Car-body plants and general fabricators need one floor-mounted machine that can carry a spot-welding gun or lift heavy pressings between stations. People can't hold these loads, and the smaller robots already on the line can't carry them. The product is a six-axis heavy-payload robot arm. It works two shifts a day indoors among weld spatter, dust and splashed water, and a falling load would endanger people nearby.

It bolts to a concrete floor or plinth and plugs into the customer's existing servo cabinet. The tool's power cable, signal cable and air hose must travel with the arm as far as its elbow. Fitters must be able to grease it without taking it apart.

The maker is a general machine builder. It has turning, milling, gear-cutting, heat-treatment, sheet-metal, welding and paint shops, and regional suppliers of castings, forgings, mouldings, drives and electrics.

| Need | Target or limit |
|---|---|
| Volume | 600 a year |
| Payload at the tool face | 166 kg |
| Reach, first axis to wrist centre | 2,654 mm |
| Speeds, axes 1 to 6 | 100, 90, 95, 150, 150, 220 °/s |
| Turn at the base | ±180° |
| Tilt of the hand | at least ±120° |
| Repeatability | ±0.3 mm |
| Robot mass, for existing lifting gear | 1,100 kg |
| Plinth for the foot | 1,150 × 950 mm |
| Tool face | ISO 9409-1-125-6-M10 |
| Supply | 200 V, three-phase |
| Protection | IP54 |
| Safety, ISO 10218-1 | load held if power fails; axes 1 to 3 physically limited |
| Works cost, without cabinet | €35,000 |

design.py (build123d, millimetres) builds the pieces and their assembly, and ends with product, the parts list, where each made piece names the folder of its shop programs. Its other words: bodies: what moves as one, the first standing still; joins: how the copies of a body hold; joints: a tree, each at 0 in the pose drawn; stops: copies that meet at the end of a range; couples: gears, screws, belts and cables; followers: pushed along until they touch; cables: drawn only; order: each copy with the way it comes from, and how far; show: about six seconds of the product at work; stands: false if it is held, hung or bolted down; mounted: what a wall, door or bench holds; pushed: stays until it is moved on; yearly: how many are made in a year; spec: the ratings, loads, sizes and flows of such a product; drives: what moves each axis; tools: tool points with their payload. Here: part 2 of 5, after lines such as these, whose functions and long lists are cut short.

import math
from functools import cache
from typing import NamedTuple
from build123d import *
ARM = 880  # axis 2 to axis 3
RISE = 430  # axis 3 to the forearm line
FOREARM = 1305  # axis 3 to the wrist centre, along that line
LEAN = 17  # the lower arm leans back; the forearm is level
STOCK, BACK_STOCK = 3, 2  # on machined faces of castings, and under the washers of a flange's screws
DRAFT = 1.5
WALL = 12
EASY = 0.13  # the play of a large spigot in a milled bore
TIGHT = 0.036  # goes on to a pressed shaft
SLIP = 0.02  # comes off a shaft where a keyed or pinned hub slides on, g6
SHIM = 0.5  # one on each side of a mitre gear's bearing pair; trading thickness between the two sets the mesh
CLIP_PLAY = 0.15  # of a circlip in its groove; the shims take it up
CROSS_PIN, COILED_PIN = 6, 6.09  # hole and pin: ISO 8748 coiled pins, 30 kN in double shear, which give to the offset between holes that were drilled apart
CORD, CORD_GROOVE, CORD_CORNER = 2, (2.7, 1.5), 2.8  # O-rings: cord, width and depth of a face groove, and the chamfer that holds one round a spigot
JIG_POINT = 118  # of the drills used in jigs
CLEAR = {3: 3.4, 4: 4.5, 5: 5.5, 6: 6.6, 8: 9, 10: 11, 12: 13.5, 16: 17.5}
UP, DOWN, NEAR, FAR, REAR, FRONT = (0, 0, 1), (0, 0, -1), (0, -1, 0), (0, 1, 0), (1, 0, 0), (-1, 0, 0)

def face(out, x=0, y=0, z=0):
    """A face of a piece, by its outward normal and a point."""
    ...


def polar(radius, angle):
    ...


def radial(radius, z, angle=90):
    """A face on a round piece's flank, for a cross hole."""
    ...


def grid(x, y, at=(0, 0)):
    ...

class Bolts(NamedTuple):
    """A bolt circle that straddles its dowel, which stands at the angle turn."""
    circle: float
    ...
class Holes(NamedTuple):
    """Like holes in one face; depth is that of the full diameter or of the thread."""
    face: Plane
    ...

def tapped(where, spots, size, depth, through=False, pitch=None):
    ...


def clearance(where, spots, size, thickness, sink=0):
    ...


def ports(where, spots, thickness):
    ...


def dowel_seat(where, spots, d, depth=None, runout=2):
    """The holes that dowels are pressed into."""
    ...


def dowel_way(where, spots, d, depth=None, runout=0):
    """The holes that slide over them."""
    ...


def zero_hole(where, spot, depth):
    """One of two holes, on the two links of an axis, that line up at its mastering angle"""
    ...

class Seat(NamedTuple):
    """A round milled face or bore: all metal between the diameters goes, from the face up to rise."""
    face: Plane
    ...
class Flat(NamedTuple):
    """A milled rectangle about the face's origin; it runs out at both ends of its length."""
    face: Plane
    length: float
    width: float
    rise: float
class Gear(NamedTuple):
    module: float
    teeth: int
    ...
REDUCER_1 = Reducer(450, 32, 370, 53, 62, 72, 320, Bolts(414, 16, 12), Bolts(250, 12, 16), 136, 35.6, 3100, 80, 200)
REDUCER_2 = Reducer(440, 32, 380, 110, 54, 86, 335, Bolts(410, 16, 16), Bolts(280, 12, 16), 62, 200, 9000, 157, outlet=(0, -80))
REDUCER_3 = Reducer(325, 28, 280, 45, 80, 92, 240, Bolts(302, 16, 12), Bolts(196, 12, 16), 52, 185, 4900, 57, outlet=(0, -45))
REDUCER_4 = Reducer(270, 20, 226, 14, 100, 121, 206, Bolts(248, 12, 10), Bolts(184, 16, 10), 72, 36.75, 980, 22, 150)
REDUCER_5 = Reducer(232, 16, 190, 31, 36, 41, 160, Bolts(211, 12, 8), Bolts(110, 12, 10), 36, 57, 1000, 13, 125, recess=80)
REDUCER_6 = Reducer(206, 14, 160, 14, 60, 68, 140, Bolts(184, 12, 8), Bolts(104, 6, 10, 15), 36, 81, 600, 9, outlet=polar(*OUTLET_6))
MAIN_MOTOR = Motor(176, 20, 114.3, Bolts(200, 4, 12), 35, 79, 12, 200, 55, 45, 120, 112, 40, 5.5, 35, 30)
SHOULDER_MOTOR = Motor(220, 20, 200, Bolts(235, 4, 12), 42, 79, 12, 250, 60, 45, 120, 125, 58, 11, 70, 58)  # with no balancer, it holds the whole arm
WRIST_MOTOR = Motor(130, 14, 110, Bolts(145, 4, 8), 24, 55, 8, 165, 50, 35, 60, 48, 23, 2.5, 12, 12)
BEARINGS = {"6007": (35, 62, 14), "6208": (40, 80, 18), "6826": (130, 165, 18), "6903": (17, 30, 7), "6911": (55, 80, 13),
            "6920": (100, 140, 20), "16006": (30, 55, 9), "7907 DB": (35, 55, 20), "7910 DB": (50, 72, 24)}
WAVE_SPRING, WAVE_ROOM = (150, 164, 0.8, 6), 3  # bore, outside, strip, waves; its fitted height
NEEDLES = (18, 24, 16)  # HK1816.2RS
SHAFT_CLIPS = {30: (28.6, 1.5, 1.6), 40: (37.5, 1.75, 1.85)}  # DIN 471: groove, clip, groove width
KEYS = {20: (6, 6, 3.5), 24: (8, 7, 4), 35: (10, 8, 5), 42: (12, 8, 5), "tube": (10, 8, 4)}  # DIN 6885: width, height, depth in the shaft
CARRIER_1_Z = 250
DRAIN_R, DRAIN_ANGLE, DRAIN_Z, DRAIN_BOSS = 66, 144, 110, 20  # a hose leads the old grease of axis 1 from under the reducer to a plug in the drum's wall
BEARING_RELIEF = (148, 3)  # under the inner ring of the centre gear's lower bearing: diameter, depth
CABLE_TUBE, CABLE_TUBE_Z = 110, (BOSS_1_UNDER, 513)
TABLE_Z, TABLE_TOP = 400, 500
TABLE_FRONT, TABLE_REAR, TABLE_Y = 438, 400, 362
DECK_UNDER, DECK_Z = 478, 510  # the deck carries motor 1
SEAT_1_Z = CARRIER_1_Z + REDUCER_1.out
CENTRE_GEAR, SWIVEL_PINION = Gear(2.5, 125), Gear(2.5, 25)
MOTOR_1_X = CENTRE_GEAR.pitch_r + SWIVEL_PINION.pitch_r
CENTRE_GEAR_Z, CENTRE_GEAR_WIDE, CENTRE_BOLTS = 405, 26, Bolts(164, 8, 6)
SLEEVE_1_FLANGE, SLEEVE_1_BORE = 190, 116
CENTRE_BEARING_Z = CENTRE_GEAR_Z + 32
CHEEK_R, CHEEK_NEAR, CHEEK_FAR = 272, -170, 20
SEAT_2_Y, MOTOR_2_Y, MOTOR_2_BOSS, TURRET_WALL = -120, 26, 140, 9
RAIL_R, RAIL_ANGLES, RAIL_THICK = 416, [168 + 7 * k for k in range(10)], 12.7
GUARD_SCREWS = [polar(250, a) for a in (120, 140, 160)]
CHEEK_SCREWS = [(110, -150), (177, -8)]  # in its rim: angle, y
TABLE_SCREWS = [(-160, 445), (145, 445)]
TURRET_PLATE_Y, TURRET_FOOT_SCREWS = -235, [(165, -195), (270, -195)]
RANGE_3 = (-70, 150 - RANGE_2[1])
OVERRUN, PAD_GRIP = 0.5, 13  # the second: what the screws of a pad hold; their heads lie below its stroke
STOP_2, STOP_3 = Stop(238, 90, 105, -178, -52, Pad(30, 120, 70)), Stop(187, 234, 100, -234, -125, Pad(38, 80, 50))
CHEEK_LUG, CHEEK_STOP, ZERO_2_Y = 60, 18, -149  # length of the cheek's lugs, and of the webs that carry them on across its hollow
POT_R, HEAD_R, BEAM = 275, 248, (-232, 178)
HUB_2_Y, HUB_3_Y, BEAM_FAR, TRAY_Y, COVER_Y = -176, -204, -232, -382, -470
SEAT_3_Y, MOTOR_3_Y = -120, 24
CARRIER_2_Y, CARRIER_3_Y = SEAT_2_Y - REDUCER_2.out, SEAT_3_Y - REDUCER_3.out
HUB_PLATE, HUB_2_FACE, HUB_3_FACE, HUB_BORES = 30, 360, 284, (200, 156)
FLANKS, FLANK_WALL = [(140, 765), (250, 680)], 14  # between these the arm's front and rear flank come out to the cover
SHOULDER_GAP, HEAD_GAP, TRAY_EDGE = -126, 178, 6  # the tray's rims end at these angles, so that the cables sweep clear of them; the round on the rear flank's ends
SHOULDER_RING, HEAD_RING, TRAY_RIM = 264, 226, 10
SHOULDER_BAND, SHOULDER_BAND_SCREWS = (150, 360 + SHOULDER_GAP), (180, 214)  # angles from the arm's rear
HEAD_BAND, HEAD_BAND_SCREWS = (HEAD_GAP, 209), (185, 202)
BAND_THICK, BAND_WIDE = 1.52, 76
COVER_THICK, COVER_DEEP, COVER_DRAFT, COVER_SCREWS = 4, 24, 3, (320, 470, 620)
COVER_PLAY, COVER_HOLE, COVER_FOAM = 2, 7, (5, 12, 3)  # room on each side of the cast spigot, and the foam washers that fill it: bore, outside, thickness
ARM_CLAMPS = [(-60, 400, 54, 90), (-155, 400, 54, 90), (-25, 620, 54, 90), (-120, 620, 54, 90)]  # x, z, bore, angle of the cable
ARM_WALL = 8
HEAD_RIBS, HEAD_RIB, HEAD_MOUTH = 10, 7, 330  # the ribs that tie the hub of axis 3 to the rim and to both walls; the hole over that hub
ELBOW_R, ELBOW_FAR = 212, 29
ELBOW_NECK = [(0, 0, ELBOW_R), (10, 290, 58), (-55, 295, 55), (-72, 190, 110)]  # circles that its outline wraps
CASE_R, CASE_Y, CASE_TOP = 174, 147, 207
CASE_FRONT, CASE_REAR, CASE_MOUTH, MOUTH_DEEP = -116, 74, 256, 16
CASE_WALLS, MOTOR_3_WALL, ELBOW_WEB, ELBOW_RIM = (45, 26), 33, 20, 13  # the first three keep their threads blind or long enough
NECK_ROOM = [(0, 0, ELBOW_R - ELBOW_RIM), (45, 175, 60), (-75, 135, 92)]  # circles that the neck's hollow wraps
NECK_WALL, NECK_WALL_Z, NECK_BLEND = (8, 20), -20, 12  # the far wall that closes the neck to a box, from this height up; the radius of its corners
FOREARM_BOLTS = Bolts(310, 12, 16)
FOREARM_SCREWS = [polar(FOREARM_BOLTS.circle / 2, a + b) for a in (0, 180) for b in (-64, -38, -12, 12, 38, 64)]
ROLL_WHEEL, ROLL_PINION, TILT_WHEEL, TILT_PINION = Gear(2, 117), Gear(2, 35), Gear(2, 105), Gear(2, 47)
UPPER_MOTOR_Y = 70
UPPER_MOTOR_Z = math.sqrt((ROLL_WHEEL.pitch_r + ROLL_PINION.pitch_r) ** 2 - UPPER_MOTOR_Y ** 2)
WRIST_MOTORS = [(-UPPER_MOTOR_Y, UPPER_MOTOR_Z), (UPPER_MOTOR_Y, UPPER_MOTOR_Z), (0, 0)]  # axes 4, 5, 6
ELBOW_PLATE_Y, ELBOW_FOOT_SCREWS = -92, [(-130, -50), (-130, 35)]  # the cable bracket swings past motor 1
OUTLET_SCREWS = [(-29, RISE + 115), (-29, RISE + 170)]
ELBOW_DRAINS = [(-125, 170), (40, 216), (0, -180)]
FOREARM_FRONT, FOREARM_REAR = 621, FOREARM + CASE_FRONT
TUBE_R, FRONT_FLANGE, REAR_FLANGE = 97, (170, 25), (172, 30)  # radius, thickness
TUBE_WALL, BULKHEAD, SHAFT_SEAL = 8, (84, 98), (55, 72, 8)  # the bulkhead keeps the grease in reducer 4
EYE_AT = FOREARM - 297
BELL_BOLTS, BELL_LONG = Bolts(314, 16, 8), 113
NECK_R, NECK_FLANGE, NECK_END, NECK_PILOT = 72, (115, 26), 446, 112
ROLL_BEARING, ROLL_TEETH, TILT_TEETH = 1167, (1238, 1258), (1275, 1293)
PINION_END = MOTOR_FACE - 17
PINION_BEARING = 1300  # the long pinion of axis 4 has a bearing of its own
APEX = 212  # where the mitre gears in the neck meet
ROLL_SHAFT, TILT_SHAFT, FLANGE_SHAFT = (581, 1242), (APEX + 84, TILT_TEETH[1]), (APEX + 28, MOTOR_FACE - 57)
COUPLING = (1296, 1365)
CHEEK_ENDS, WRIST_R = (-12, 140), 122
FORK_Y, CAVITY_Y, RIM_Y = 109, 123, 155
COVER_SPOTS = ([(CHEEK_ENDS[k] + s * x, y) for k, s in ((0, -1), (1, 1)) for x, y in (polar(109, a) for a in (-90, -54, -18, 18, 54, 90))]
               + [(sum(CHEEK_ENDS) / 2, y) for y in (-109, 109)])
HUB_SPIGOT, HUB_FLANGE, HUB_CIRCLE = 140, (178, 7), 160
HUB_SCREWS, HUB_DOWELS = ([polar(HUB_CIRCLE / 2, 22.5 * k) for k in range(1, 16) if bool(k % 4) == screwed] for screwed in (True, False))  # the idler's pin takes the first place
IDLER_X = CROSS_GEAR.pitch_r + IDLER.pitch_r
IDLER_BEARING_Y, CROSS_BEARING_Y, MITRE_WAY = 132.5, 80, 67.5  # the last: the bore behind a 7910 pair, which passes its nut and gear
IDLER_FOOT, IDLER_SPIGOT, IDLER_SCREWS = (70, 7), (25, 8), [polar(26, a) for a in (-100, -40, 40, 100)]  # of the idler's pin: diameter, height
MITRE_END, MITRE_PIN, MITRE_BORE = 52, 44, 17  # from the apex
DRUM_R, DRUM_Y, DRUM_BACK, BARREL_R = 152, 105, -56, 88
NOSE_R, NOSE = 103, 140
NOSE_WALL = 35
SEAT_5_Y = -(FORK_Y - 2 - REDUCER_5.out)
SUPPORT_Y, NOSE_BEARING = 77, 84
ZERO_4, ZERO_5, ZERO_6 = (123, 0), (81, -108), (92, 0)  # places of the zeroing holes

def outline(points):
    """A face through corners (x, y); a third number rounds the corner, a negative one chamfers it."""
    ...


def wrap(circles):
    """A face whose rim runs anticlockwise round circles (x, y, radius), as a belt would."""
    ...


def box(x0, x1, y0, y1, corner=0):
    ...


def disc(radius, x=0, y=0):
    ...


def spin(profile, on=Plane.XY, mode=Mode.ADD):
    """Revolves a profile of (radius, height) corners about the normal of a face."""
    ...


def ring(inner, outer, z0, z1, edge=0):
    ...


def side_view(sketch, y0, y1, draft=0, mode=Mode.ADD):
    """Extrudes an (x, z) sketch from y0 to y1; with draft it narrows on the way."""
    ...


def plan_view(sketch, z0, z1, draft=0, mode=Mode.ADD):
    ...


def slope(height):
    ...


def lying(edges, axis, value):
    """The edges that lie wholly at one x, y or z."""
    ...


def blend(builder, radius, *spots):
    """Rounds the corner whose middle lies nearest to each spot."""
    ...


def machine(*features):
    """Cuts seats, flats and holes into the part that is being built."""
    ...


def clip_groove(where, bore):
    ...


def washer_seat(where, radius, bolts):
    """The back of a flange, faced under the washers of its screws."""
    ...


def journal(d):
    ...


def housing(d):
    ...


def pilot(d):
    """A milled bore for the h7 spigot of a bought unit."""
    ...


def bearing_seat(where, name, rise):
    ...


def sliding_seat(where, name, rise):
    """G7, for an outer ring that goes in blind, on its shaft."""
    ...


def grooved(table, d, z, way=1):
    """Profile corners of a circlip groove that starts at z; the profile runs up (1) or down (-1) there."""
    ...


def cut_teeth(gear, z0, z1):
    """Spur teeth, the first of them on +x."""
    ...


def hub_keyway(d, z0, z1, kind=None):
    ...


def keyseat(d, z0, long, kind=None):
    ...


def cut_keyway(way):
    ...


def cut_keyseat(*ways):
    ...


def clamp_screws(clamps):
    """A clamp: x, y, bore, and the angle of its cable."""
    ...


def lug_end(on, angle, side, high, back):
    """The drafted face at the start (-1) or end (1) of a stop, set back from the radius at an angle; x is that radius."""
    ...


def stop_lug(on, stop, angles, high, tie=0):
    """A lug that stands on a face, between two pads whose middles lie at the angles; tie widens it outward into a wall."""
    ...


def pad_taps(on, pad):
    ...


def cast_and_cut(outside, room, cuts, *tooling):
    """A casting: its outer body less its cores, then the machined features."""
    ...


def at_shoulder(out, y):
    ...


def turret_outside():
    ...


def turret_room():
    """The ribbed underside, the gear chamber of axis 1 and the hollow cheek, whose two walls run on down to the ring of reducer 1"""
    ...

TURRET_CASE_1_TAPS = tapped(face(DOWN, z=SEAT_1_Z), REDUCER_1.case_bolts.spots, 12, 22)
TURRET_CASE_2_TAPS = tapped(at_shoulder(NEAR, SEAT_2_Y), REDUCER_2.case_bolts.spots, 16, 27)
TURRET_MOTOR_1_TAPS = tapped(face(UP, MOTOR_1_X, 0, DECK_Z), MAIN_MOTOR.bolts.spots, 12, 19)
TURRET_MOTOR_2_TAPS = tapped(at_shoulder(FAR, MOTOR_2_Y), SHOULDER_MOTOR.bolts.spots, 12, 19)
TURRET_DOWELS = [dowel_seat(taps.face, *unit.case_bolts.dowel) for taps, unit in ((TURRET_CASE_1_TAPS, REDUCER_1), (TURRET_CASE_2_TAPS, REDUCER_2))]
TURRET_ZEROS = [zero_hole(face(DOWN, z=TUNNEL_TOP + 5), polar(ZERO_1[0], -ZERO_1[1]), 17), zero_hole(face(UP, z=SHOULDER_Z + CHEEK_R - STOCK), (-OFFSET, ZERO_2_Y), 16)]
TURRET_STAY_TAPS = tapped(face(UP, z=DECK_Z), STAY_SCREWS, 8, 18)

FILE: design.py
TURRET_FOOT_TAPS = tapped(face(UP, z=DECK_Z), TURRET_FOOT_SCREWS, 10, 19)
TURRET_RAIL_TAPS = tapped(face(DOWN, z=TABLE_Z), [polar(RAIL_R, -a) for a in RAIL_ANGLES], 10, 18, True)
TURRET_GUARD_TAPS = tapped(at_shoulder(FAR, CHEEK_FAR), [(x, -z) for x, z in GUARD_SCREWS], 6, TURRET_WALL, True)
TURRET_SIDE_TAPS = [tapped(face(out, y=s * TABLE_Y), [(x, -s * z) for x, z in TABLE_SCREWS], 12, WALL, True) for out, s in ((NEAR, -1), (FAR, 1))]
TURRET_RIM_TAPS = [tapped(Plane(at_shoulder(NEAR, 0).location * radial(CHEEK_R - slope(y), -y, angle).location * Rot(0, DRAFT, 0)), [(0, 0)], 8, WALL, True) for angle, y in CHEEK_SCREWS]
TURRET_PORTS = [ports(at_shoulder(FAR, MOTOR_2_Y), [(0, 126), (0, -126)], 31), ports(face(UP, z=DECK_Z), [(40, -150), (50, 95)], DECK_Z - DECK_UNDER)]
TURRET_TOOLING = Holes(face(UP, z=TABLE_TOP), [polar(345, a) for a in (50, 70, 110, 130, 230, 250, 290, 310)], 9, 30)
TURRET_CUTS = {
    "reducer 1": [Seat(face(DOWN, z=SEAT_1_Z), 464, 6), Seat(face(DOWN, z=SEAT_1_Z + 24), pilot(REDUCER_1.spigot), 24, fit=True),
                  sliding_seat(face(DOWN, z=CENTRE_BEARING_Z + 18 + WAVE_ROOM), "6826", 20 + WAVE_ROOM), TURRET_CASE_1_TAPS, TURRET_DOWELS[0]],
    "deck": [Flat(face(UP, 120, -67, DECK_Z).rotated((0, 0, 90)), 365, 380, 15), Seat(face(UP, MOTOR_1_X, 0, DECK_UNDER - 2), pilot(MAIN_MOTOR.pilot), DECK_Z - DECK_UNDER + 2, fit=True),
             Seat(face(UP, z=DECK_Z - 12), CABLE_TUBE + 20, 12, fit=True), TURRET_MOTOR_1_TAPS, TURRET_FOOT_TAPS, TURRET_STAY_TAPS],
    "reducer 2": [Seat(at_shoulder(NEAR, SEAT_2_Y), REDUCER_2.flange + 4, 6), Seat(at_shoulder(NEAR, SEAT_2_Y + 18), pilot(REDUCER_2.spigot), 18, fit=True), TURRET_CASE_2_TAPS,
                  TURRET_DOWELS[1]],
    "motor 2": [Seat(at_shoulder(FAR, MOTOR_2_Y), 2 * MOTOR_2_BOSS + 4, 6), Seat(at_shoulder(FAR, -7), pilot(SHOULDER_MOTOR.pilot), MOTOR_2_Y + 7, fit=True), TURRET_MOTOR_2_TAPS],
    "jig": [TURRET_RAIL_TAPS, TURRET_GUARD_TAPS, *TURRET_SIDE_TAPS, *TURRET_RIM_TAPS, *TURRET_PORTS, *TURRET_ZEROS]}


def make_turret():
    return cast_and_cut(turret_outside(), turret_room(), TURRET_CUTS, TURRET_TOOLING)


# ================================================================ lower arm
@cache
def arm_outline(inset=0):
    with BuildSketch() as s:
        add([disc(POT_R - inset), disc(HEAD_R - inset, 0, ARM), outline(box(BEAM[0] + inset, BEAM[1] - inset, 0, ARM))])
        fillet([v for v in s.vertices() if min(abs(v.X - BEAM[0] - inset), abs(v.X - BEAM[1] + inset)) < 0.01], 170 + inset)
    return s.face()


def on_arm(out, y, z=0):
    return face(out, 0, y, z)


ARM_STOPS = [(on_arm(NEAR, STOP_2.root), STOP_2), (on_arm(NEAR, STOP_3.root, ARM), STOP_3)]
# Hoses lead the old grease of axes 2 and 3 from their carriers to plugs in the rims of the two pots
ARM_DRAIN_Y = -310
ARM_DRAIN_PORTS = [ports(Plane(on_arm(FAR, 0, z).location * radial(r - slope(ARM_DRAIN_Y - TRAY_Y), ARM_DRAIN_Y, angle).location * Rot(0, DRAFT, 0)), [(0, 0)], DRAIN_BOSS)
                   for r, z, angle in ((POT_R, 0, 135), (HEAD_R, ARM, 198))]


def pad_places(on, stop):
    high = stop.top - stop.root
    return [lug_end(on, angle, side, -high, stop.pad.thick / 2) * Pos(stop.radius, side * (high - stop.pad.long / 2 - 2)) for side, angle in zip((-1, 1), stop.pad_angles())]


def tray_rim(radius, start, end):
    """A curved wall of the cable tray, with round ends."""
    return SlotArc(CenterArc((0, 0), radius - TRAY_RIM / 2, start, end - start), TRAY_RIM).face()


TRAY_RIMS = [tray_rim(SHOULDER_RING, 146, 360 + SHOULDER_GAP), Pos(0, ARM) * tray_rim(HEAD_RING, HEAD_GAP, 213)]


@cache
def tray_flanks():
    """The front flank, which turns in to meet both rims, and the rear one, whose ends are round."""
    (low, high), rear = FLANKS
    wall = arm_outline() - arm_outline(FLANK_WALL)
    with BuildSketch() as s:
        add(wall & outline(box(0, 300, *rear)))
        fillet(s.vertices().filter_by(lambda v: min(abs(v.Y - z) for z in rear) < 0.01), TRAY_EDGE)
        add(wall & outline(box(-300, 0, low, high)))
        add([arm_outline() & outline(box(-300, x, *ends)) for x, ends in ((-205, (low, low + TRAY_RIM)), (-178, (high - TRAY_RIM, high)))])
    return s.sketch


@cache
def arm_outside():
    floor = COVER_Y + COVER_THICK
    with BuildPart() as p:
        side_view(arm_outline(), TRAY_Y, BEAM_FAR, DRAFT)
        fillet(lying(p.edges(), "y", BEAM_FAR), 16)
        pot = POT_R - slope(TRAY_Y - HUB_2_Y) - 0.5
        spin([(0, TRAY_Y + 5), (POT_R - 0.6, TRAY_Y + 5), (pot, HUB_2_Y), (HUB_2_FACE / 2 - 2, HUB_2_Y), (HUB_2_FACE / 2 - 3, HUB_2_Y + STOCK), (0, HUB_2_Y + STOCK)], on_arm(FAR, 0))
        spin([(0, BEAM_FAR - 5), (172, BEAM_FAR - 5), (172, BEAM_FAR - 0.5), (HUB_3_FACE / 2 - 2, BEAM_FAR + 2, 12), (HUB_3_FACE / 2 - 4, HUB_3_Y + STOCK), (0, HUB_3_Y + STOCK)], on_arm(FAR, 0, ARM))
        add([stop_lug(on, stop, stop.pad_angles(), stop.root - stop.top) for on, stop in ARM_STOPS])
        add(stop_lug(ARM_STOPS[1][0], STOP_3._replace(radius=STOP_3.radius - 34), STOP_3.pad_angles(), STOP_3.root - HUB_3_Y + 1))  # ties that lug's foot to the hub
        with BuildPart():  # the flanks of the cable tray, and on them the spigot for the cover
            rim, edge = COVER_Y + COVER_DEEP + COVER_PLAY, COVER_THICK + COVER_PLAY
            lean = lambda y: edge + (COVER_Y + COVER_DEEP - y) * math.tan(math.radians(COVER_DRAFT))
            side_view(tray_flanks(), TRAY_Y, rim)
            for x, s in zip(BEAM, (1, -1)):
                spigot = [(x + s * lean(rim), rim), (x + s * lean(floor), floor, -2), (x + s * FLANK_WALL, floor), (x + s * FLANK_WALL, rim)]
                plan_view(outline(spigot), COVER_SCREWS[0] - 30, COVER_SCREWS[-1] + 25)
        for wall in TRAY_RIMS:
            side_view(wall, TRAY_Y, floor)
    return p.part


@cache
def arm_room():
    """A closed box beam between two open pots, the upper one ribbed"""
    inside = TRAY_Y + ARM_WALL
    with BuildPart() as p:
        side_view(arm_outline(ARM_WALL + 0.3), inside, BEAM_FAR - ARM_WALL, DRAFT)
        fillet(lying(p.edges(), "y", BEAM_FAR - ARM_WALL), 8)
        plate_2, plate_3 = CARRIER_2_Y - HUB_PLATE - STOCK, CARRIER_3_Y - HUB_PLATE - STOCK - 4
        spin([(0, TRAY_Y - 20), (215, TRAY_Y - 20), (215, inside + 20), (POT_R - 15, inside + 60), (POT_R - 15, HUB_2_Y - 20, 10), (190, HUB_2_Y - 20, 10), (176, plate_2),
              (HUB_BORES[0] / 2, plate_2), (HUB_BORES[0] / 2, HUB_2_Y + 20), (0, HUB_2_Y + 20)], on_arm(FAR, 0))
        spin([(0, plate_3), (128, plate_3), (140, BEAM_FAR - 8), (0, BEAM_FAR - 8)], on_arm(FAR, 0, ARM), Mode.SUBTRACT)
        spin([(0, TRAY_Y - 20), (HEAD_MOUTH / 2, TRAY_Y - 20), (HEAD_MOUTH / 2, inside + 20), (HUB_BORES[1] / 2, inside + 20), (HUB_BORES[1] / 2, HUB_3_Y + 20), (0, HUB_3_Y + 20)], on_arm(FAR, 0, ARM))
        web = outline([(120, BEAM_FAR), (120, plate_3), (HEAD_MOUTH / 2 + 4, inside), (HEAD_MOUTH / 2 + 4, inside - 2), (HEAD_R - 4, inside - 2), (HEAD_R - 8, BEAM_FAR)])
        rib = Solid.extrude(Pos(0, 0, -HEAD_RIB / 2) * web, (0, 0, HEAD_RIB))
        add([Pos(0, 0, ARM) * Rot(0, 360 * (k + 0.5) / HEAD_RIBS - STOP_3.angle, 0) * rib for k in range(HEAD_RIBS)], mode=Mode.SUBTRACT)
        for port in ARM_DRAIN_PORTS:
            spin(ring(0, 26, -DRAIN_BOSS, -2), port.face, Mode.SUBTRACT)
    return p.part


def band_face(radius, angle, z):
    x, up = polar(1, angle)
    return Plane((radius * x, TRAY_Y - BAND_WIDE / 2 + 6, z + radius * up), FAR, (x, 0, up))


def cover_face(side, inset):
    """A flank of the cover's rim, at the height of its screws."""
    x, y = polar(1, -COVER_DRAFT)
    drop = 8
    return Plane((BEAM[side > 0] - side * drop * math.tan(math.radians(COVER_DRAFT)), COVER_Y + COVER_DEEP - drop, 0), UP, (side * x, y, 0)).offset(-inset)


ARM_BAND_TAPS = [tapped(band_face(r, a, z), [(0, 0)], 6, TRAY_RIM, True) for r, angles, z in ((SHOULDER_RING, SHOULDER_BAND_SCREWS, 0), (HEAD_RING, HEAD_BAND_SCREWS, ARM)) for a in angles]
ARM_COVER_TAPS = [tapped(cover_face(side, COVER_THICK + COVER_PLAY), [(z, 0) for z in COVER_SCREWS], 5, 8, True) for side in (-1, 1)]
ARM_CLAMP_TAPS = tapped(on_arm(NEAR, TRAY_Y), clamp_screws(ARM_CLAMPS), 6, ARM_WALL, True)
ARM_DOWELS = [dowel_seat(on_arm(FAR, y, z), *unit.carrier_bolts.dowel) for y, z, unit in ((CARRIER_2_Y, 0, REDUCER_2), (CARRIER_3_Y, ARM, REDUCER_3))]
# Axis 2 is zeroed with the arm upright, axis 3 with the forearm square to it.
ARM_ZEROS = [zero_hole(face(UP, z=STOP_2.radius + STOP_2.wide / 2), (0, ZERO_2_Y), 12), zero_hole(on_arm(FAR, STOP_3.top, ARM), polar(STOP_3.radius, -STOP_3.angle), 12)]
ARM_PAD_TAPS = [pad_taps(place, stop.pad) for on, stop in ARM_STOPS for place in pad_places(on, stop)]
ARM_TOOLING = [Holes(on_arm(out, y), [(x, -out[1] * z) for x in (-165, 115) for z in (345, 460, 575)], 9, ARM_WALL + 4) for out, y in ((FAR, BEAM_FAR), (NEAR, TRAY_Y))]
ARM_CUTS = {
    "hubs": [Seat(on_arm(FAR, HUB_2_Y), HUB_2_FACE, 6), Seat(on_arm(FAR, CARRIER_2_Y), pilot(REDUCER_2.carrier), HUB_2_Y - CARRIER_2_Y, fit=True),
             Seat(on_arm(FAR, HUB_3_Y, ARM), HUB_3_FACE, 6), Seat(on_arm(FAR, CARRIER_3_Y, ARM), pilot(REDUCER_3.carrier), HUB_3_Y - CARRIER_3_Y, fit=True),
             clearance(on_arm(FAR, CARRIER_2_Y), REDUCER_2.carrier_bolts.spots, 16, HUB_PLATE + STOCK),
             clearance(on_arm(FAR, CARRIER_3_Y, ARM), REDUCER_3.carrier_bolts.spots, 16, HUB_PLATE + 4 + STOCK), *ARM_DOWELS],
    "bolt faces": [Seat(on_arm(NEAR, CARRIER_2_Y - HUB_PLATE), 312, 6, 248), Seat(on_arm(NEAR, CARRIER_3_Y - HUB_PLATE - 4, ARM), 226, 6, 166), ARM_CLAMP_TAPS],
    "jig": [*ARM_BAND_TAPS, *ARM_COVER_TAPS, *ARM_PAD_TAPS, *ARM_ZEROS, *ARM_DRAIN_PORTS]}


def make_lower_arm():
    return cast_and_cut(arm_outside(), arm_room(), ARM_CUTS, *ARM_TOOLING)


# ================================================================ elbow housing
def on_line(out, x):
    return face(out, x, 0, RISE)


def gear_case(inset, front, rear):
    """A drum round the wheels, and above it a hood over the two pinions that slopes to the front."""
    y, top = CASE_Y - inset, CASE_TOP - inset
    with BuildPart() as p:
        extrude(on_line(REAR, front) * outline([(-y, 0), (y, 0), (y, top - slope(y), 24 - inset), (0, top), (-y, top - slope(y), 24 - inset)]), rear - front, dir=REAR)
        brow = [(CASE_FRONT - 21, RISE + 150 - 1.2 * inset), (-45, RISE + top + 2, 40), (rear + 9, RISE + top + 2), (rear + 9, RISE + 300), (CASE_FRONT - 21, RISE + 300)]
        side_view(outline(brow), -200, 200, mode=Mode.SUBTRACT)
        spin(ring(0, 2 * (CASE_R - inset), front, rear), on_line(REAR, 0))
    return p.part


@cache
def elbow_outside():
    with BuildPart() as p:
        for end in (SEAT_3_Y, ELBOW_FAR):
            with BuildPart() as half:
                side_view(wrap(ELBOW_NECK), 0, end, DRAFT)
                fillet(lying(half.edges(), "y", end), 5)
        with BuildSketch(on_line(REAR, 0)) as flare:
            add([disc(CASE_R), outline(box(SEAT_3_Y, ELBOW_FAR, -RISE / 2, 0))])
            for y, radius in ((SEAT_3_Y, 80), (ELBOW_FAR, 12)):
                fillet(flare.vertices().filter_by(lambda v: abs(v.X - y) < 0.01).sort_by(Axis.Y)[-1], radius)
        with BuildPart():  # the neck flares into the drum
            for end in (-CASE_R, CASE_R):
                side_view(wrap([(x, z, r - 6) for x, z, r in ELBOW_NECK]), 0, end, DRAFT)
            extrude(flare.sketch, ELBOW_R, both=True, mode=Mode.INTERSECT)
        relief = CASE_R + NECK_BLEND + 1  # clears the forearm's flange
        spin([(0, -80), (relief, -80), (relief, -STOCK, NECK_BLEND), (0, -STOCK)], on_line(REAR, CASE_FRONT), Mode.SUBTRACT)
        add(gear_case(0, CASE_FRONT - STOCK, CASE_REAR + STOCK))
        blend(p, 20, *((-20, s * CASE_Y, RISE + 90) for s in (-1, 1)))
        spin([(0, -SEAT_3_Y - 5), (REDUCER_3.flange / 2 + 2, -SEAT_3_Y - 5), (REDUCER_3.flange / 2 + 1, -SEAT_3_Y + STOCK), (0, -SEAT_3_Y + STOCK)], face(NEAR))
        first, last = STOP_3.pad_angles(RANGE_3[0] - LEAN - OVERRUN, RANGE_3[1] - LEAN + OVERRUN)
        add(stop_lug(face(NEAR, y=SEAT_3_Y + 6), STOP_3, (last, first + 360), SEAT_3_Y + 9 - STOP_3.top + STOP_3.pad.long))  # its two ends are the stops of axis 3
        mouth, back, floor = REDUCER_3.spigot / 2 - STOCK, SEAT_3_Y + REDUCER_3.back + 4, MOTOR_3_Y - MOTOR_3_WALL
        spin([(0, SEAT_3_Y - 5), (mouth, SEAT_3_Y - 5), (mouth - 2, back, 4), (116, back + 6, 8), (113, floor, 4), (0, floor)], face(FAR), Mode.SUBTRACT)
    return p.part


PINION_WEB = face(REAR, PINION_BEARING - FOREARM, -UPPER_MOTOR_Y, RISE + UPPER_MOTOR_Z)


@cache
def elbow_room():
    """The gear chamber with a web for the roll pinion's bearing, and the hollow neck, whose core leaves below motor 3"""
    with BuildPart() as p:
        add(gear_case(11, CASE_FRONT + CASE_WALLS[0], CASE_REAR - CASE_WALLS[1]))
        for x, z in OUTLET_SCREWS:
            side_view(disc(11, x, z), -CASE_Y, 27 - CASE_Y, DRAFT, Mode.SUBTRACT)
        web = outline(box(-CASE_Y, 52, -52, CASE_Y, 52)) - disc(BEARINGS["6208"][1] / 2 - STOCK)
        extrude(PINION_WEB * web, BEARINGS["6208"][2], dir=REAR, mode=Mode.SUBTRACT)
        mouth, back = CASE_MOUTH / 2 - STOCK, CASE_WALLS[0] + 4
        spin([(0, -20), (mouth, -20), (mouth, MOUTH_DEEP - 4), (mouth + 10, MOUTH_DEEP + 4), (mouth + 10, back), (0, back)], on_line(REAR, CASE_FRONT))
        for y, z in WRIST_MOTORS:
            spin(ring(0, WRIST_MOTOR.pilot - 2 * STOCK, -30, 20), face(REAR, CASE_REAR, y, RISE + z))
        with BuildPart() as neck:
            side_view(wrap(NECK_ROOM), SEAT_3_Y + ELBOW_WEB, NECK_WALL[0])
            fillet(lying(neck.edges(), "y", SEAT_3_Y + ELBOW_WEB) + lying(neck.edges(), "y", NECK_WALL[0]), NECK_BLEND)
            side_view(wrap(NECK_ROOM), NECK_WALL[1], ELBOW_FAR + 20)
            side_view(wrap(NECK_ROOM) & outline(box(-300, 300, -300, NECK_WALL_Z)), -NECK_BLEND, ELBOW_FAR)
            spin([(0, SEAT_3_Y), (164, SEAT_3_Y), (162, SEAT_3_Y + 44, 8), (129, SEAT_3_Y + 68, 10), (126, MOTOR_3_Y + STOCK), (0, MOTOR_3_Y + STOCK)], face(FAR), Mode.SUBTRACT)
        side_view(disc(MAIN_MOTOR.pilot / 2 - STOCK), MOTOR_3_Y - MOTOR_3_WALL - 3, ELBOW_FAR)
    return p.part


ELBOW_CASE_TAPS = tapped(face(NEAR, y=SEAT_3_Y), REDUCER_3.case_bolts.spots, 12, 30)
ELBOW_MOTOR_3_TAPS = tapped(face(FAR, y=MOTOR_3_Y), MAIN_MOTOR.bolts.spots, 12, 23)
ELBOW_FOREARM_TAPS = tapped(on_line(FRONT, CASE_FRONT), FOREARM_SCREWS, 16, 35)
ELBOW_DOWELS = [dowel_seat(ELBOW_CASE_TAPS.face, *REDUCER_3.case_bolts.dowel), dowel_seat(ELBOW_FOREARM_TAPS.face, *FOREARM_BOLTS.dowel)]
ELBOW_MOTOR_TAPS = tapped(on_line(REAR, CASE_REAR), [(y + a, z + b) for y, z in WRIST_MOTORS for a, b in WRIST_MOTOR.bolts.spots], 8, 18)
ELBOW_FOOT_TAPS = tapped(on_line(REAR, CASE_REAR), ELBOW_FOOT_SCREWS, 8, 18)
ELBOW_OUTLET_TAPS = tapped(face(NEAR, y=-CASE_Y), OUTLET_SCREWS, 8, 18)
ELBOW_PORTS = [ports(face(FAR, y=MOTOR_3_Y), [(-104, 0), (104, 0)], MOTOR_3_WALL), ports(on_line(REAR, CASE_REAR), [(-50, -95), (50, -95)], CASE_WALLS[1])]
ELBOW_TOOLING = [Holes(face(NEAR, y=SEAT_3_Y), ELBOW_DRAINS, 9, 30), Holes(face(FAR, y=NECK_WALL[1]), [(x, -z) for x, z in ELBOW_DRAINS if z > NECK_WALL_Z], 9, 20)]
ELBOW_CUTS = {
    "reducer 3": [Seat(face(NEAR, y=SEAT_3_Y), REDUCER_3.flange + 5, 6), Seat(face(NEAR, y=SEAT_3_Y + 18), pilot(REDUCER_3.spigot), 18, fit=True), ELBOW_CASE_TAPS, ELBOW_DOWELS[0],
                  zero_hole(ELBOW_CASE_TAPS.face, polar(STOP_3.radius, STOP_3.angle), ELBOW_WEB + 2)],
    "motor 3": [Seat(face(FAR, y=MOTOR_3_Y), 260, 6), Seat(face(FAR, y=MOTOR_3_Y - MOTOR_3_WALL - 2), pilot(MAIN_MOTOR.pilot), MOTOR_3_WALL + 2, fit=True), ELBOW_MOTOR_3_TAPS],
    "front": [Seat(on_line(FRONT, CASE_FRONT), 2 * CASE_R + 4, 6), Flat(face(FRONT, CASE_FRONT, 0, RISE + 120), 320, 190, 6),
              Seat(on_line(FRONT, CASE_FRONT + MOUTH_DEEP), CASE_MOUTH, MOUTH_DEEP, fit=True, lead=CORD_CORNER), ELBOW_FOREARM_TAPS, ELBOW_DOWELS[1]],
    "rear": [Flat(face(REAR, CASE_REAR, 0, RISE + 40), 370, 350, 6),
             *(Seat(face(REAR, CASE_REAR - CASE_WALLS[1] - 1, y, RISE + z), pilot(WRIST_MOTOR.pilot), CASE_WALLS[1] + 1, fit=True) for y, z in WRIST_MOTORS),
             sliding_seat(PINION_WEB.offset(-1), "6208", BEARINGS["6208"][2] + 1), ELBOW_MOTOR_TAPS, ELBOW_FOOT_TAPS],
    "jig": [ELBOW_OUTLET_TAPS, *ELBOW_PORTS]}


def make_elbow_housing():
    return cast_and_cut(elbow_outside(), elbow_room(), ELBOW_CUTS, *ELBOW_TOOLING)


# ================================================================ forearm: z = 0 is its front face, y points up
FOREARM_LONG = FOREARM_REAR - FOREARM_FRONT
EYE_Z, EYE_BOSS = EYE_AT - FOREARM_FRONT, TUBE_R + 7
ROLL_SEAT, PORT_Z = ROLL_BEARING - FOREARM_FRONT, BULKHEAD[0] - 14
EARS, EAR_Z = Bolts(372, 4, 8), (4, 20)  # cast on the front flange for the fixture, and milled off last


@cache
def forearm_outside():
    (front_r, front), (rear_r, rear) = FRONT_FLANGE, REAR_FLANGE
    back = FOREARM_LONG - rear - BACK_STOCK
    with BuildPart() as p:
        spin([(0, -STOCK), (front_r + STOCK, -STOCK), (front_r + STOCK, front, 6), (146, front), (TUBE_R, front + 16, 25), (TUBE_R, back, 35), (rear_r, back),
              (rear_r, FOREARM_LONG + STOCK), (CASE_MOUTH / 2 + STOCK, FOREARM_LONG + STOCK), (CASE_MOUTH / 2 + STOCK, FOREARM_LONG + 8), (0, FOREARM_LONG + 8)])
        for k in range(EARS.count):
            plan_view(Rot(0, 0, 360 * (k + 0.5) / EARS.count) * outline(box(front_r - 5, EARS.circle / 2 + 13, -14, 14, 8)), *EAR_Z)
        for radius, z in ((19, EYE_Z), (11, PORT_Z)):
            side_view(disc(radius, 0, z), -EYE_BOSS, EYE_BOSS)
    return p.part


@cache
def forearm_room():
    inside, neck = TUBE_R - TUBE_WALL, SHAFT_SEAL[1] / 2 - STOCK
    with BuildPart() as p:
        spin([(0, -20), (REDUCER_4.spigot / 2 - STOCK, -20), (REDUCER_4.spigot / 2 - STOCK, REDUCER_4.back + 4, 3), (inside, 30, 8),
              (inside, BULKHEAD[0], 6), (neck, BULKHEAD[0]), (neck, BULKHEAD[1]), (inside, BULKHEAD[1], 6), (inside, ROLL_SEAT - 8, 12),
              (36, ROLL_SEAT - 8), (36, FOREARM_LONG + 30), (0, FOREARM_LONG + 30)])
    return p.part


FOREARM_CASE_TAPS = tapped(face(DOWN), REDUCER_4.case_bolts.spots, 10, 23)
FOREARM_DOWELS = dowel_seat(face(DOWN), REDUCER_4.case_bolts.dowel[0] + BELL_BOLTS.dowel[0], 8)
FOREARM_REAR_HOLES = clearance(face(UP, z=FOREARM_LONG), FOREARM_SCREWS, 16, REAR_FLANGE[1])
FOREARM_TOOLING = clearance(face(DOWN, z=EAR_Z[0]), EARS.spots, EARS.size, EAR_Z[1] - EAR_Z[0])
FOREARM_EYE_TAPS = [tapped(face(out, 0, s * EYE_BOSS, EYE_Z), [(0, 0)], 12, 16, True) for out, s in ((FAR, 1), (NEAR, -1))]
FOREARM_PORTS = [ports(radial(EYE_BOSS, PORT_Z, angle), [(0, 0)], EYE_BOSS - TUBE_R + TUBE_WALL) for angle in (-90, 90)]

FOREARM_CUTS = {
    "front": [Seat(face(DOWN), 2 * FRONT_FLANGE[0] + 10, 6), Seat(face(DOWN, z=REDUCER_4.back + 1), pilot(REDUCER_4.spigot), REDUCER_4.back + 1, fit=True),
              Seat(face(DOWN, z=BULKHEAD[0] + 9), SHAFT_SEAL[1], 9, fit=True), FOREARM_CASE_TAPS, FOREARM_DOWELS, clearance(face(DOWN), BELL_BOLTS.spots, 8, FRONT_FLANGE[1])],
    "rear": [Seat(face(UP, z=FOREARM_LONG), 2 * REAR_FLANGE[0] + 4, 12, CASE_MOUTH - EASY), bearing_seat(face(UP, z=ROLL_SEAT), "6911", FOREARM_LONG + 8 - ROLL_SEAT),
             clip_groove(face(UP, z=ROLL_SEAT + BEARINGS["6911"][2]), 80), FOREARM_REAR_HOLES, dowel_way(face(UP, z=FOREARM_LONG), *FOREARM_BOLTS.dowel, runout=2),
             washer_seat(face(DOWN, z=FOREARM_LONG - REAR_FLANGE[1]), REAR_FLANGE[0], FOREARM_BOLTS)],
    "rim": [Seat(face(DOWN, z=FRONT_FLANGE[1] + 1), EARS.circle + 40, FRONT_FLANGE[1] + 2, 2 * FRONT_FLANGE[0])],
    "jig": FOREARM_EYE_TAPS + FOREARM_PORTS}


def make_forearm():
    return cast_and_cut(forearm_outside(), forearm_room(), FOREARM_CUTS)


# ================================================================ wrist housing: origin at the wrist centre
def stadium(x0, x1, radius):
    return outline(box(x0 - radius, x1 + radius, -radius, radius, radius))


def cavity_outline(grow=0):
    return stadium(0, IDLER_X, 95 + grow) + disc(37.5 + grow, APEX)


@cache
def wrist_outside():
    flange_r, flange = NECK_FLANGE
    wedge = outline([(APEX - 62, 0, 44), (APEX + 10, -NECK_R, 20), (300, -NECK_R), (300, NECK_R), (APEX + 10, NECK_R, 20)])  # lets the nose swing 135 degrees
    with BuildPart() as p:
        side_view(wedge & stadium(*CHEEK_ENDS, WRIST_R), -FORK_Y, FORK_Y)
        spin([(0, APEX + 16), (NECK_R - 4, APEX + 16), (NECK_R - 0.5, APEX + 24), (NECK_R - 0.5, NECK_END - flange - BACK_STOCK, 8), (flange_r, NECK_END - flange - BACK_STOCK),
              (flange_r, NECK_END + STOCK), (0, NECK_END + STOCK)], face(REAR))
        blend(p, 10, (CHEEK_ENDS[1] + WRIST_R, -NECK_R, 0))
        for s in (-1, 1):
            side_view(stadium(*CHEEK_ENDS, WRIST_R), s * FORK_Y, s * (RIM_Y + STOCK), DRAFT)
            side_view(cavity_outline(1), s * (RIM_Y + STOCK), s * CAVITY_Y, DRAFT, Mode.SUBTRACT)
            for x, d in ((0, HUB_FLANGE[0]), (IDLER_X, IDLER_FOOT[0])):
                spin([(0, CAVITY_Y - 1), (d / 2 + 1, CAVITY_Y - 1), (d / 2, CAVITY_Y + STOCK), (0, CAVITY_Y + STOCK)], face((0, s, 0), x))
    return p.part


@cache
def wrist_room():
    mouth, inside = NECK_PILOT / 2 - STOCK, NECK_R - WALL
    with BuildPart() as p:
        spin([(0, APEX - 10), (30, APEX - 10), (36.5, APEX + 5), (36.5, APEX + 20), (mouth, APEX + 33, 3), (inside, APEX + 70), (inside, NECK_END - 40), (mouth, NECK_END - 28),
              (mouth, NECK_END + 20), (0, NECK_END + 20)], face(REAR))
        half = [(37.5, 61), (MITRE_WAY / 2 - STOCK, 68), (MITRE_WAY / 2 - STOCK, CAVITY_Y + 20), (0, CAVITY_Y + 20)]  # wide where the mitre gears turn
        spin([(r, -y) for r, y in half[::-1]] + half, face(FAR, APEX))
        side_view(disc(HUB_SPIGOT / 2 - STOCK), -CAVITY_Y - 20, CAVITY_Y + 20)
    return p.part


WRIST_SIDES = (NEAR, FAR)
WRIST_COVER_TAPS = [tapped(face(out, y=out[1] * RIM_Y), COVER_SPOTS, 6, 15) for out in WRIST_SIDES]
WRIST_HUB_TAPS = [tapped(face(out, y=out[1] * CAVITY_Y), HUB_SCREWS, 8, CAVITY_Y - FORK_Y, True) for out in WRIST_SIDES]
WRIST_IDLER_TAPS = [tapped(face(out, IDLER_X, out[1] * CAVITY_Y), IDLER_SCREWS, 6, CAVITY_Y - FORK_Y, True) for out in WRIST_SIDES]
WRIST_HUB_DOWELS = dowel_seat(face(NEAR, y=-CAVITY_Y), HUB_DOWELS, 8, CAVITY_Y - FORK_Y + 1)
# The fixture's bolts pass through both cheeks: first by pilot holes of four hub screws, then by holes in the rims, under the covers
WRIST_PILOTS = [Holes(face(out, y=out[1] * (CAVITY_Y + STOCK)), HUB_SCREWS[1::3], CLEAR[5], CAVITY_Y + STOCK - FORK_Y + 1) for out in WRIST_SIDES]
WRIST_TOOLING = [Holes(face(out, y=out[1] * (RIM_Y + STOCK)), grid(90, 218, (66, 0)), 8, RIM_Y + STOCK - FORK_Y + 1) for out in WRIST_SIDES]
WRIST_RIMS = [Flat(face(out, sum(CHEEK_ENDS) / 2, out[1] * RIM_Y), 410, 260, 6) for out in WRIST_SIDES]


def wrist_side(k):
    out = WRIST_SIDES[k]
    at = lambda x, y: face(out, x, out[1] * y)
    return [Seat(at(0, CAVITY_Y), HUB_FLANGE[0] + 4, 6), Seat(at(0, FORK_Y - 1), HUB_SPIGOT, CAVITY_Y - FORK_Y + 1, fit=True, lead=CORD_CORNER),
            bearing_seat(at(APEX, CROSS_BEARING_Y - SHIM), "7910 DB", CAVITY_Y - CROSS_BEARING_Y + SHIM), Seat(at(APEX, CROSS_BEARING_Y - 17), MITRE_WAY, 17),
            clip_groove(at(APEX, CROSS_BEARING_Y + 24 + SHIM - CLIP_PLAY), 72),
            Seat(at(IDLER_X, CAVITY_Y), IDLER_FOOT[0] + 4, 6), Seat(at(IDLER_X, CAVITY_Y - IDLER_SPIGOT[1] - 1), IDLER_SPIGOT[0], IDLER_SPIGOT[1] + 1, fit=True)]


WRIST_CUTS = {
    "near rim": WRIST_RIMS[:1], "far rim": WRIST_RIMS[1:],
    "near seats": wrist_side(0), "near holes": [WRIST_IDLER_TAPS[0], WRIST_HUB_TAPS[0], WRIST_COVER_TAPS[0], WRIST_HUB_DOWELS, zero_hole(face(NEAR, y=-RIM_Y), ZERO_5, RIM_Y - FORK_Y + 1)],
    "far seats": wrist_side(1), "far holes": [WRIST_IDLER_TAPS[1], WRIST_HUB_TAPS[1], WRIST_COVER_TAPS[1]],
    "neck": [Seat(face(REAR, NECK_END), 2 * NECK_FLANGE[0] + 4, 6), Seat(face(REAR, NECK_END - 22), NECK_PILOT, 22, fit=True, lead=CORD_CORNER),
             washer_seat(face(FRONT, NECK_END - NECK_FLANGE[1]), NECK_FLANGE[0], REDUCER_4.carrier_bolts)],
    "jig": [clearance(face(REAR, NECK_END), REDUCER_4.carrier_bolts.spots, 10, NECK_FLANGE[1]), dowel_way(face(REAR, NECK_END), *REDUCER_4.carrier_bolts.dowel)]}


def make_wrist_housing():
    return cast_and_cut(wrist_outside(), wrist_room(), WRIST_CUTS, *WRIST_TOOLING)


# ================================================================ tilting body: origin at the wrist centre
@cache
def tilt_outside():
    with BuildPart() as p:
        spin([(0, -DRUM_Y), (DRUM_R - slope(DRUM_Y + DRUM_BACK), -DRUM_Y, 3), (DRUM_R, DRUM_BACK), (122, DRUM_BACK + 6, 8), (112, -22, 10), (BARREL_R, -22, 6), (BARREL_R, 0),
              (BARREL_R - slope(DRUM_Y), DRUM_Y, 4), (0, DRUM_Y)], face(FAR))
        spin([(0, 10), (70, 10), (NOSE_R, 60, 40), (NOSE_R, NOSE + STOCK), (0, NOSE + STOCK)], face(FRONT))
        split(bisect_by=face(REAR, -NOSE - STOCK))
        side_view(outline(box(70, BARREL_R + 2, -16, 16, 4)), 0, 64, DRAFT)  # pad for the grease ports
        pocket = disc(121) + (disc(DRUM_R - 12) & outline(box(-60, 200, -200, 200)))
        side_view(pocket, -DRUM_Y - 1, SEAT_5_Y - STOCK, DRAFT, Mode.SUBTRACT)
    return p.part


@cache
def tilt_room():
    with BuildPart() as p:
        bore, seat = REDUCER_5.spigot / 2 - STOCK, BEARINGS["6920"][1] / 2 - 5
        spin([(0, SEAT_5_Y - 20), (bore, SEAT_5_Y - 20), (bore, SEAT_5_Y + REDUCER_5.back + 2, 2), (79, SEAT_5_Y + REDUCER_5.back + 2, 4), (77, SUPPORT_Y - 8, 4),
              (seat, SUPPORT_Y - 8), (seat, DRUM_Y + 20), (0, DRUM_Y + 20)], face(FAR))
        with BuildPart():
            spin([(0, 30), (68, 30), (NOSE_R - 9, 66, 25), (NOSE_R - 9, NOSE - NOSE_WALL), (0, NOSE - NOSE_WALL)], face(FRONT))
            side_view(outline(box(-200, 200, -200, 200)), -25, 62, mode=Mode.INTERSECT)
        spin([(0, NOSE_BEARING - 8), (34, NOSE_BEARING - 8), (34, NOSE_BEARING + 6), (42, NOSE - NOSE_WALL, 5), (NOSE_R, NOSE - NOSE_WALL), (NOSE_R, NOSE + 5), (0, NOSE + 5)], face(FRONT), Mode.SUBTRACT)
        floor = NOSE - REDUCER_6.back - 2
        spin([(0, 40), (23, 40), (23, floor), (REDUCER_6.spigot / 2 - STOCK, floor), (REDUCER_6.spigot / 2 - STOCK, NOSE + 20), (0, NOSE + 20)], face(FRONT))
    return p.part


TILT_CASE_5_TAPS = tapped(face(NEAR, y=SEAT_5_Y), REDUCER_5.case_bolts.spots, 8, 21)
TILT_CASE_6_TAPS = tapped(face(FRONT, -NOSE), REDUCER_6.case_bolts.spots, 8, 26)
TILT_DOWEL_5, TILT_DOWEL_6 = dowel_seat(TILT_CASE_5_TAPS.face, *REDUCER_5.case_bolts.dowel), dowel_seat(TILT_CASE_6_TAPS.face, *REDUCER_6.case_bolts.dowel)
TILT_PORTS = ports(Plane((BARREL_R + 2, 0, 0), DOWN, (*polar(1, DRAFT), 0)), [(0, 16), (0, 48)], 13)
TILT_TOOLING = Holes(face(NEAR, y=SEAT_5_Y - STOCK), [polar(130, a) for a in (-104, -72, 0, 72, 104)], 9, 20)
TILT_CUTS = {
    "reducer 5": [Seat(face(NEAR, y=SEAT_5_Y), REDUCER_5.flange + 4, 6), Seat(face(NEAR, y=SEAT_5_Y + 18), pilot(REDUCER_5.spigot), 18, fit=True), TILT_CASE_5_TAPS,
                  TILT_DOWEL_5, zero_hole(TILT_TOOLING.face, ZERO_5, 20)],
    "support": [bearing_seat(face(FAR, y=SUPPORT_Y), "6920", DRUM_Y - SUPPORT_Y)],
    "nose": [Seat(face(FRONT, -NOSE), 270, 6), Seat(face(FRONT, -NOSE + REDUCER_6.back + 1), pilot(REDUCER_6.spigot), REDUCER_6.back + 1, fit=True),
             Seat(face(FRONT, -NOSE_BEARING + 9), 51, 50), bearing_seat(face(FRONT, SHIM - NOSE_BEARING), "7907 DB", NOSE - REDUCER_6.back - 2 - NOSE_BEARING + SHIM),
             clip_groove(face(FRONT, CLIP_PLAY - NOSE_BEARING - 20 - SHIM), 55), TILT_CASE_6_TAPS, TILT_DOWEL_6],
    "jig": [TILT_PORTS]}


def make_tilting_body():
    return cast_and_cut(tilt_outside(), tilt_room(), TILT_CUTS, TILT_TOOLING)


# ================================================================ turned pieces
def turned(profile, *features):
    with BuildPart() as p:
        spin(profile)
        machine(*features)
    return p.part


def cross_pin(d, z):
    return Holes(radial(d / 2, z), [(0, 0)], CROSS_PIN, d + 2, reamed=True)


def set_screw(d, z, bore):
    return tapped(radial(d / 2, z), [(0, 0)], 6, (d - bore) / 2, True)


# Cable tube: set in the base with retaining compound, which also seals it; it carries the harness through axis 1
TUBE_LONG, TUBE_SEAT = CABLE_TUBE_Z[1] - CABLE_TUBE_Z[0], CARRIER_1_Z - BEARING_RELIEF[1] - CABLE_TUBE_Z[0]
CABLE_TUBE_PROFILE = [(50, 0, -2), ((CABLE_TUBE - EASY) / 2, 0, -1), ((CABLE_TUBE - EASY) / 2, TUBE_SEAT), (57, TUBE_SEAT), (57, TUBE_LONG - 40), (CABLE_TUBE / 2, TUBE_LONG - 35),
                      (CABLE_TUBE / 2, TUBE_LONG, -1), (50, TUBE_LONG, -2)]


def make_cable_tube():
    return turned(CABLE_TUBE_PROFILE)


# Centre gear of axis 1: z = 0 is its underside. It stands on a 6826 in the carrier of reducer 1; a wave spring on the upper 6826 holds it down
CENTRE_SHOULDER = CENTRE_BEARING_Z - CENTRE_GEAR_Z
CENTRE_GEAR_PROFILE = [(SLEEVE_1_BORE / 2, 3, -0.5), (SLEEVE_1_FLANGE / 2, 3), (SLEEVE_1_FLANGE / 2, 0, -0.5), (CENTRE_GEAR.tip_r, 0, -0.5), (CENTRE_GEAR.tip_r, CENTRE_GEAR_WIDE, -0.5),
                       (69, CENTRE_GEAR_WIDE), (69, CENTRE_SHOULDER), (journal(130), CENTRE_SHOULDER), (journal(130), CENTRE_SHOULDER + 19, -1), (SLEEVE_1_BORE / 2, CENTRE_SHOULDER + 19, -0.5)]
CENTRE_GEAR_HOLES = [clearance(face(UP, z=CENTRE_GEAR_WIDE), CENTRE_BOLTS.spots, 6, CENTRE_GEAR_WIDE, sink=7),
                     Holes(face(UP, z=CENTRE_GEAR_WIDE), Bolts(244, 12, 0).spots, 25, CENTRE_GEAR_WIDE + 1)]


def make_centre_gear():
    with BuildPart() as p:
        spin(CENTRE_GEAR_PROFILE)
        cut_teeth(CENTRE_GEAR, 0, CENTRE_GEAR_WIDE)
        machine(*CENTRE_GEAR_HOLES)
    return p.part


class Pinion(NamedTuple):
    """A motor pinion, keyed on the shaft and drawn up by an end screw; z = 0 is its toothed end"""
    gear: Gear
    wide: float
    long: float
    shank: float
    bore: float
    seat: float = 0  # where its 6208 bearing starts
    sunk: float = 0  # of the end washer

    @property
    def profile(self):
        d, _, wide = BEARINGS["6208"]
        end = self.seat + wide + 6
        carried = [(24, self.wide), (24, self.seat), (journal(d), self.seat), *grooved(SHAFT_CLIPS, d, self.seat + wide), (journal(d), end, -0.5), (self.shank / 2, end)]
        shank = carried if self.seat else [(self.shank / 2, self.wide)]
        mouth = [(self.bore / 2, self.sunk), (self.bore / 2 + 5, self.sunk), (self.bore / 2 + 5, 0, -0.5)] if self.sunk else [(self.bore / 2, 0, -0.5)]
        return [*mouth, (self.gear.tip_r, 0, -0.5), (self.gear.tip_r, self.wide, -0.5), *shank, (self.shank / 2, self.long, -0.5), (self.bore / 2, self.long, -0.5)]


SHAFT_COLLAR = 17  # a motor's flange to the shoulder on its shaft
PINION_1 = Pinion(SWIVEL_PINION, CENTRE_GEAR_WIDE + 4, DECK_Z - SHAFT_COLLAR - CENTRE_GEAR_Z + 2, 54, MAIN_MOTOR.shaft)
PINION_4 = Pinion(ROLL_PINION, ROLL_TEETH[1] - ROLL_TEETH[0] + 2, PINION_END - ROLL_TEETH[0] + 1, 38, WRIST_MOTOR.shaft, PINION_BEARING - ROLL_TEETH[0] + 1, 12)
PINION_5 = Pinion(TILT_PINION, TILT_TEETH[1] - TILT_TEETH[0] + 2, PINION_END - TILT_TEETH[0] + 1, 40, WRIST_MOTOR.shaft)


def pinion(sizes):
    with BuildPart() as p:
        spin(sizes.profile)
        cut_teeth(sizes.gear, 0, sizes.wide)
        cut_keyway(hub_keyway(sizes.bore, 0, sizes.long))
    return p.part


def make_swivel_pinion():
    return pinion(PINION_1)


def make_roll_pinion():
    return pinion(PINION_4)


def make_tilt_pinion():
    return pinion(PINION_5)


# The wheels on the rear ends of the roll and tilt shafts: z = 0 is the hub's front, which bears on a bearing's inner ring
ROLL_HUB, TILT_HUB = ROLL_BEARING + BEARINGS["6911"][2], ROLL_TEETH[1]
ROLL_WHEEL_Z, TILT_WHEEL_Z = [u - ROLL_HUB for u in ROLL_TEETH], [u - TILT_HUB for u in TILT_TEETH]
TILT_BEARING = ROLL_TEETH[1] - BEARINGS["6007"][2]
ROLL_WHEEL_PROFILE = [(27.5, 0, -0.5), (30.5, 0), (30.5, 9), (39, 9, -0.5), (39, ROLL_WHEEL_Z[0]), (ROLL_WHEEL.tip_r, ROLL_WHEEL_Z[0], -0.5), (ROLL_WHEEL.tip_r, ROLL_WHEEL_Z[1], -0.5),
                      (housing(62), ROLL_WHEEL_Z[1], -0.5), (housing(62), TILT_BEARING - ROLL_HUB), (27.5, TILT_BEARING - ROLL_HUB)]
TILT_WHEEL_PROFILE = [(17.5, 0, -0.5), (21.5, 0), (21.5, 3), (28, 3, -0.5), (28, TILT_WHEEL_Z[0]), (TILT_WHEEL.tip_r, TILT_WHEEL_Z[0], -0.5), (TILT_WHEEL.tip_r, TILT_WHEEL_Z[1], -0.5),
                      (17.5, TILT_WHEEL_Z[1], -0.5)]
ROLL_WHEEL_SET, TILT_WHEEL_SET = set_screw(78, 35, 55), set_screw(56, 10, 35)
ROLL_WHEEL_HOLES, TILT_WHEEL_HOLES = (Holes(face(UP, z=z[1]), Bolts(circle, 10, 0).spots, 25, z[1] - z[0] + 1) for z, circle in ((ROLL_WHEEL_Z, 156), (TILT_WHEEL_Z, 134)))


def wheel(gear, profile, teeth, bore, *holes):
    with BuildPart() as p:
        spin(profile)
        cut_teeth(gear, *teeth)
        cut_keyway(hub_keyway(bore, 0, teeth[1], "tube"))
        machine(*holes)
    return p.part


def make_roll_wheel():
    return wheel(ROLL_WHEEL, ROLL_WHEEL_PROFILE, ROLL_WHEEL_Z, 55, ROLL_WHEEL_SET, ROLL_WHEEL_HOLES)


def make_tilt_wheel():
    return wheel(TILT_WHEEL, TILT_WHEEL_PROFILE, TILT_WHEEL_Z, 35, TILT_WHEEL_SET, TILT_WHEEL_HOLES)


class LongShaft(NamedTuple):
    """Drawn tube or bar, ground at both ends: a slip seat for the hub, and behind it any bearing's journal; z = 0 is its front end"""
    stock: float
    bore: float
    d: float
    long: float
    front: float
    rear: float
    journals: tuple  # how much of the front and rear end lies under bearings
    keyseats: list
    ramp: float = 0  # leads seal lips on to the full diameter

    @property
    def seats(self):
        """The radii under a hub and under a bearing."""
        return (self.d - SLIP) / 2, journal(self.d)

    @property
    def rear_step(self):
        return [(self.stock / 2, self.long - self.rear - self.ramp), (self.seats[bool(self.journals[1])], self.long - self.rear)]

    @property
    def profile(self):
        seat, r = self.seats
        first, last = self.front - self.journals[0], self.long - self.rear + self.journals[1]
        front = [(seat, first), *[(r, first), (r, self.front)] * bool(self.journals[0]), (self.stock / 2, self.front)]
        rear = [*self.rear_step, *[(r, last), (seat, last)] * bool(self.journals[1])]
        return [(self.bore / 2, 0), (seat, 0, -SHAFT_EDGE), *front, *rear, (seat, self.long, -SHAFT_EDGE), (self.bore / 2, self.long)]


SHAFT_EDGE = 0.2  # too long for the lathe, the shafts are only deburred: the lead-ins are in their hubs, and seals go on over a fitting sleeve
KEY_LONG, ROLL_SOCKET = 28, 60  # the second: how far the roll shaft enters reducer 4
SHAFT_4 = LongShaft(56, 42, 55, ROLL_SHAFT[1] - ROLL_SHAFT[0], FOREARM_FRONT + BULKHEAD[1] - ROLL_SHAFT[0], ROLL_SHAFT[1] - ROLL_BEARING, (0, BEARINGS["6911"][2]),
                    [keyseat(55, z, KEY_LONG, "tube") for z in (8, ROLL_HUB + 17 - ROLL_SHAFT[0])])
SHAFT_5 = LongShaft(36, 21, 35, TILT_SHAFT[1] - TILT_SHAFT[0], 45, TILT_SHAFT[1] - TILT_BEARING, (0, BEARINGS["6007"][2]), [keyseat(35, z, KEY_LONG, "tube") for z in (10, TILT_HUB + 6 - TILT_SHAFT[0])])
SHAFT_5.keyseats[0] = SHAFT_5.keyseats[0]._replace(wide=KEYS["tube"][0] - TIGHT)  # P9: it grips its key, which lies in an open slot
SHAFT_6 = LongShaft(18, 0, MITRE_BORE, FLANGE_SHAFT[1] - FLANGE_SHAFT[0], MITRE_END + 14 - 28, FLANGE_SHAFT[1] - COUPLING[0], (2 * BEARINGS["6903"][2], 0), [], 3)
# Two sealed needle bearings in the tilt shaft run on the hardened flange shaft and lift its whirling speed well above 3000 rpm
NEEDLE_SEATS = [Holes(face(out, z=z), [(0, 0)], NEEDLES[1] - 0.03, 120, reamed=True, point=JIG_POINT) for out, z in ((DOWN, 0), (UP, SHAFT_5.long))]
COUPLING_PIN = 14
SHAFT_6_PINS = [cross_pin(MITRE_BORE, z) for z in (APEX + MITRE_PIN - FLANGE_SHAFT[0], COUPLING[0] + COUPLING_PIN - FLANGE_SHAFT[0])]


def long_shaft(sizes, *holes):
    with BuildPart() as p:
        spin(sizes.profile)
        cut_keyseat(*sizes.keyseats)
        machine(*holes)
    return p.part


def make_roll_shaft():
    return long_shaft(SHAFT_4)


def make_tilt_shaft():
    return long_shaft(SHAFT_5, *NEEDLE_SEATS)


def make_flange_shaft():
    return long_shaft(SHAFT_6, *SHAFT_6_PINS)
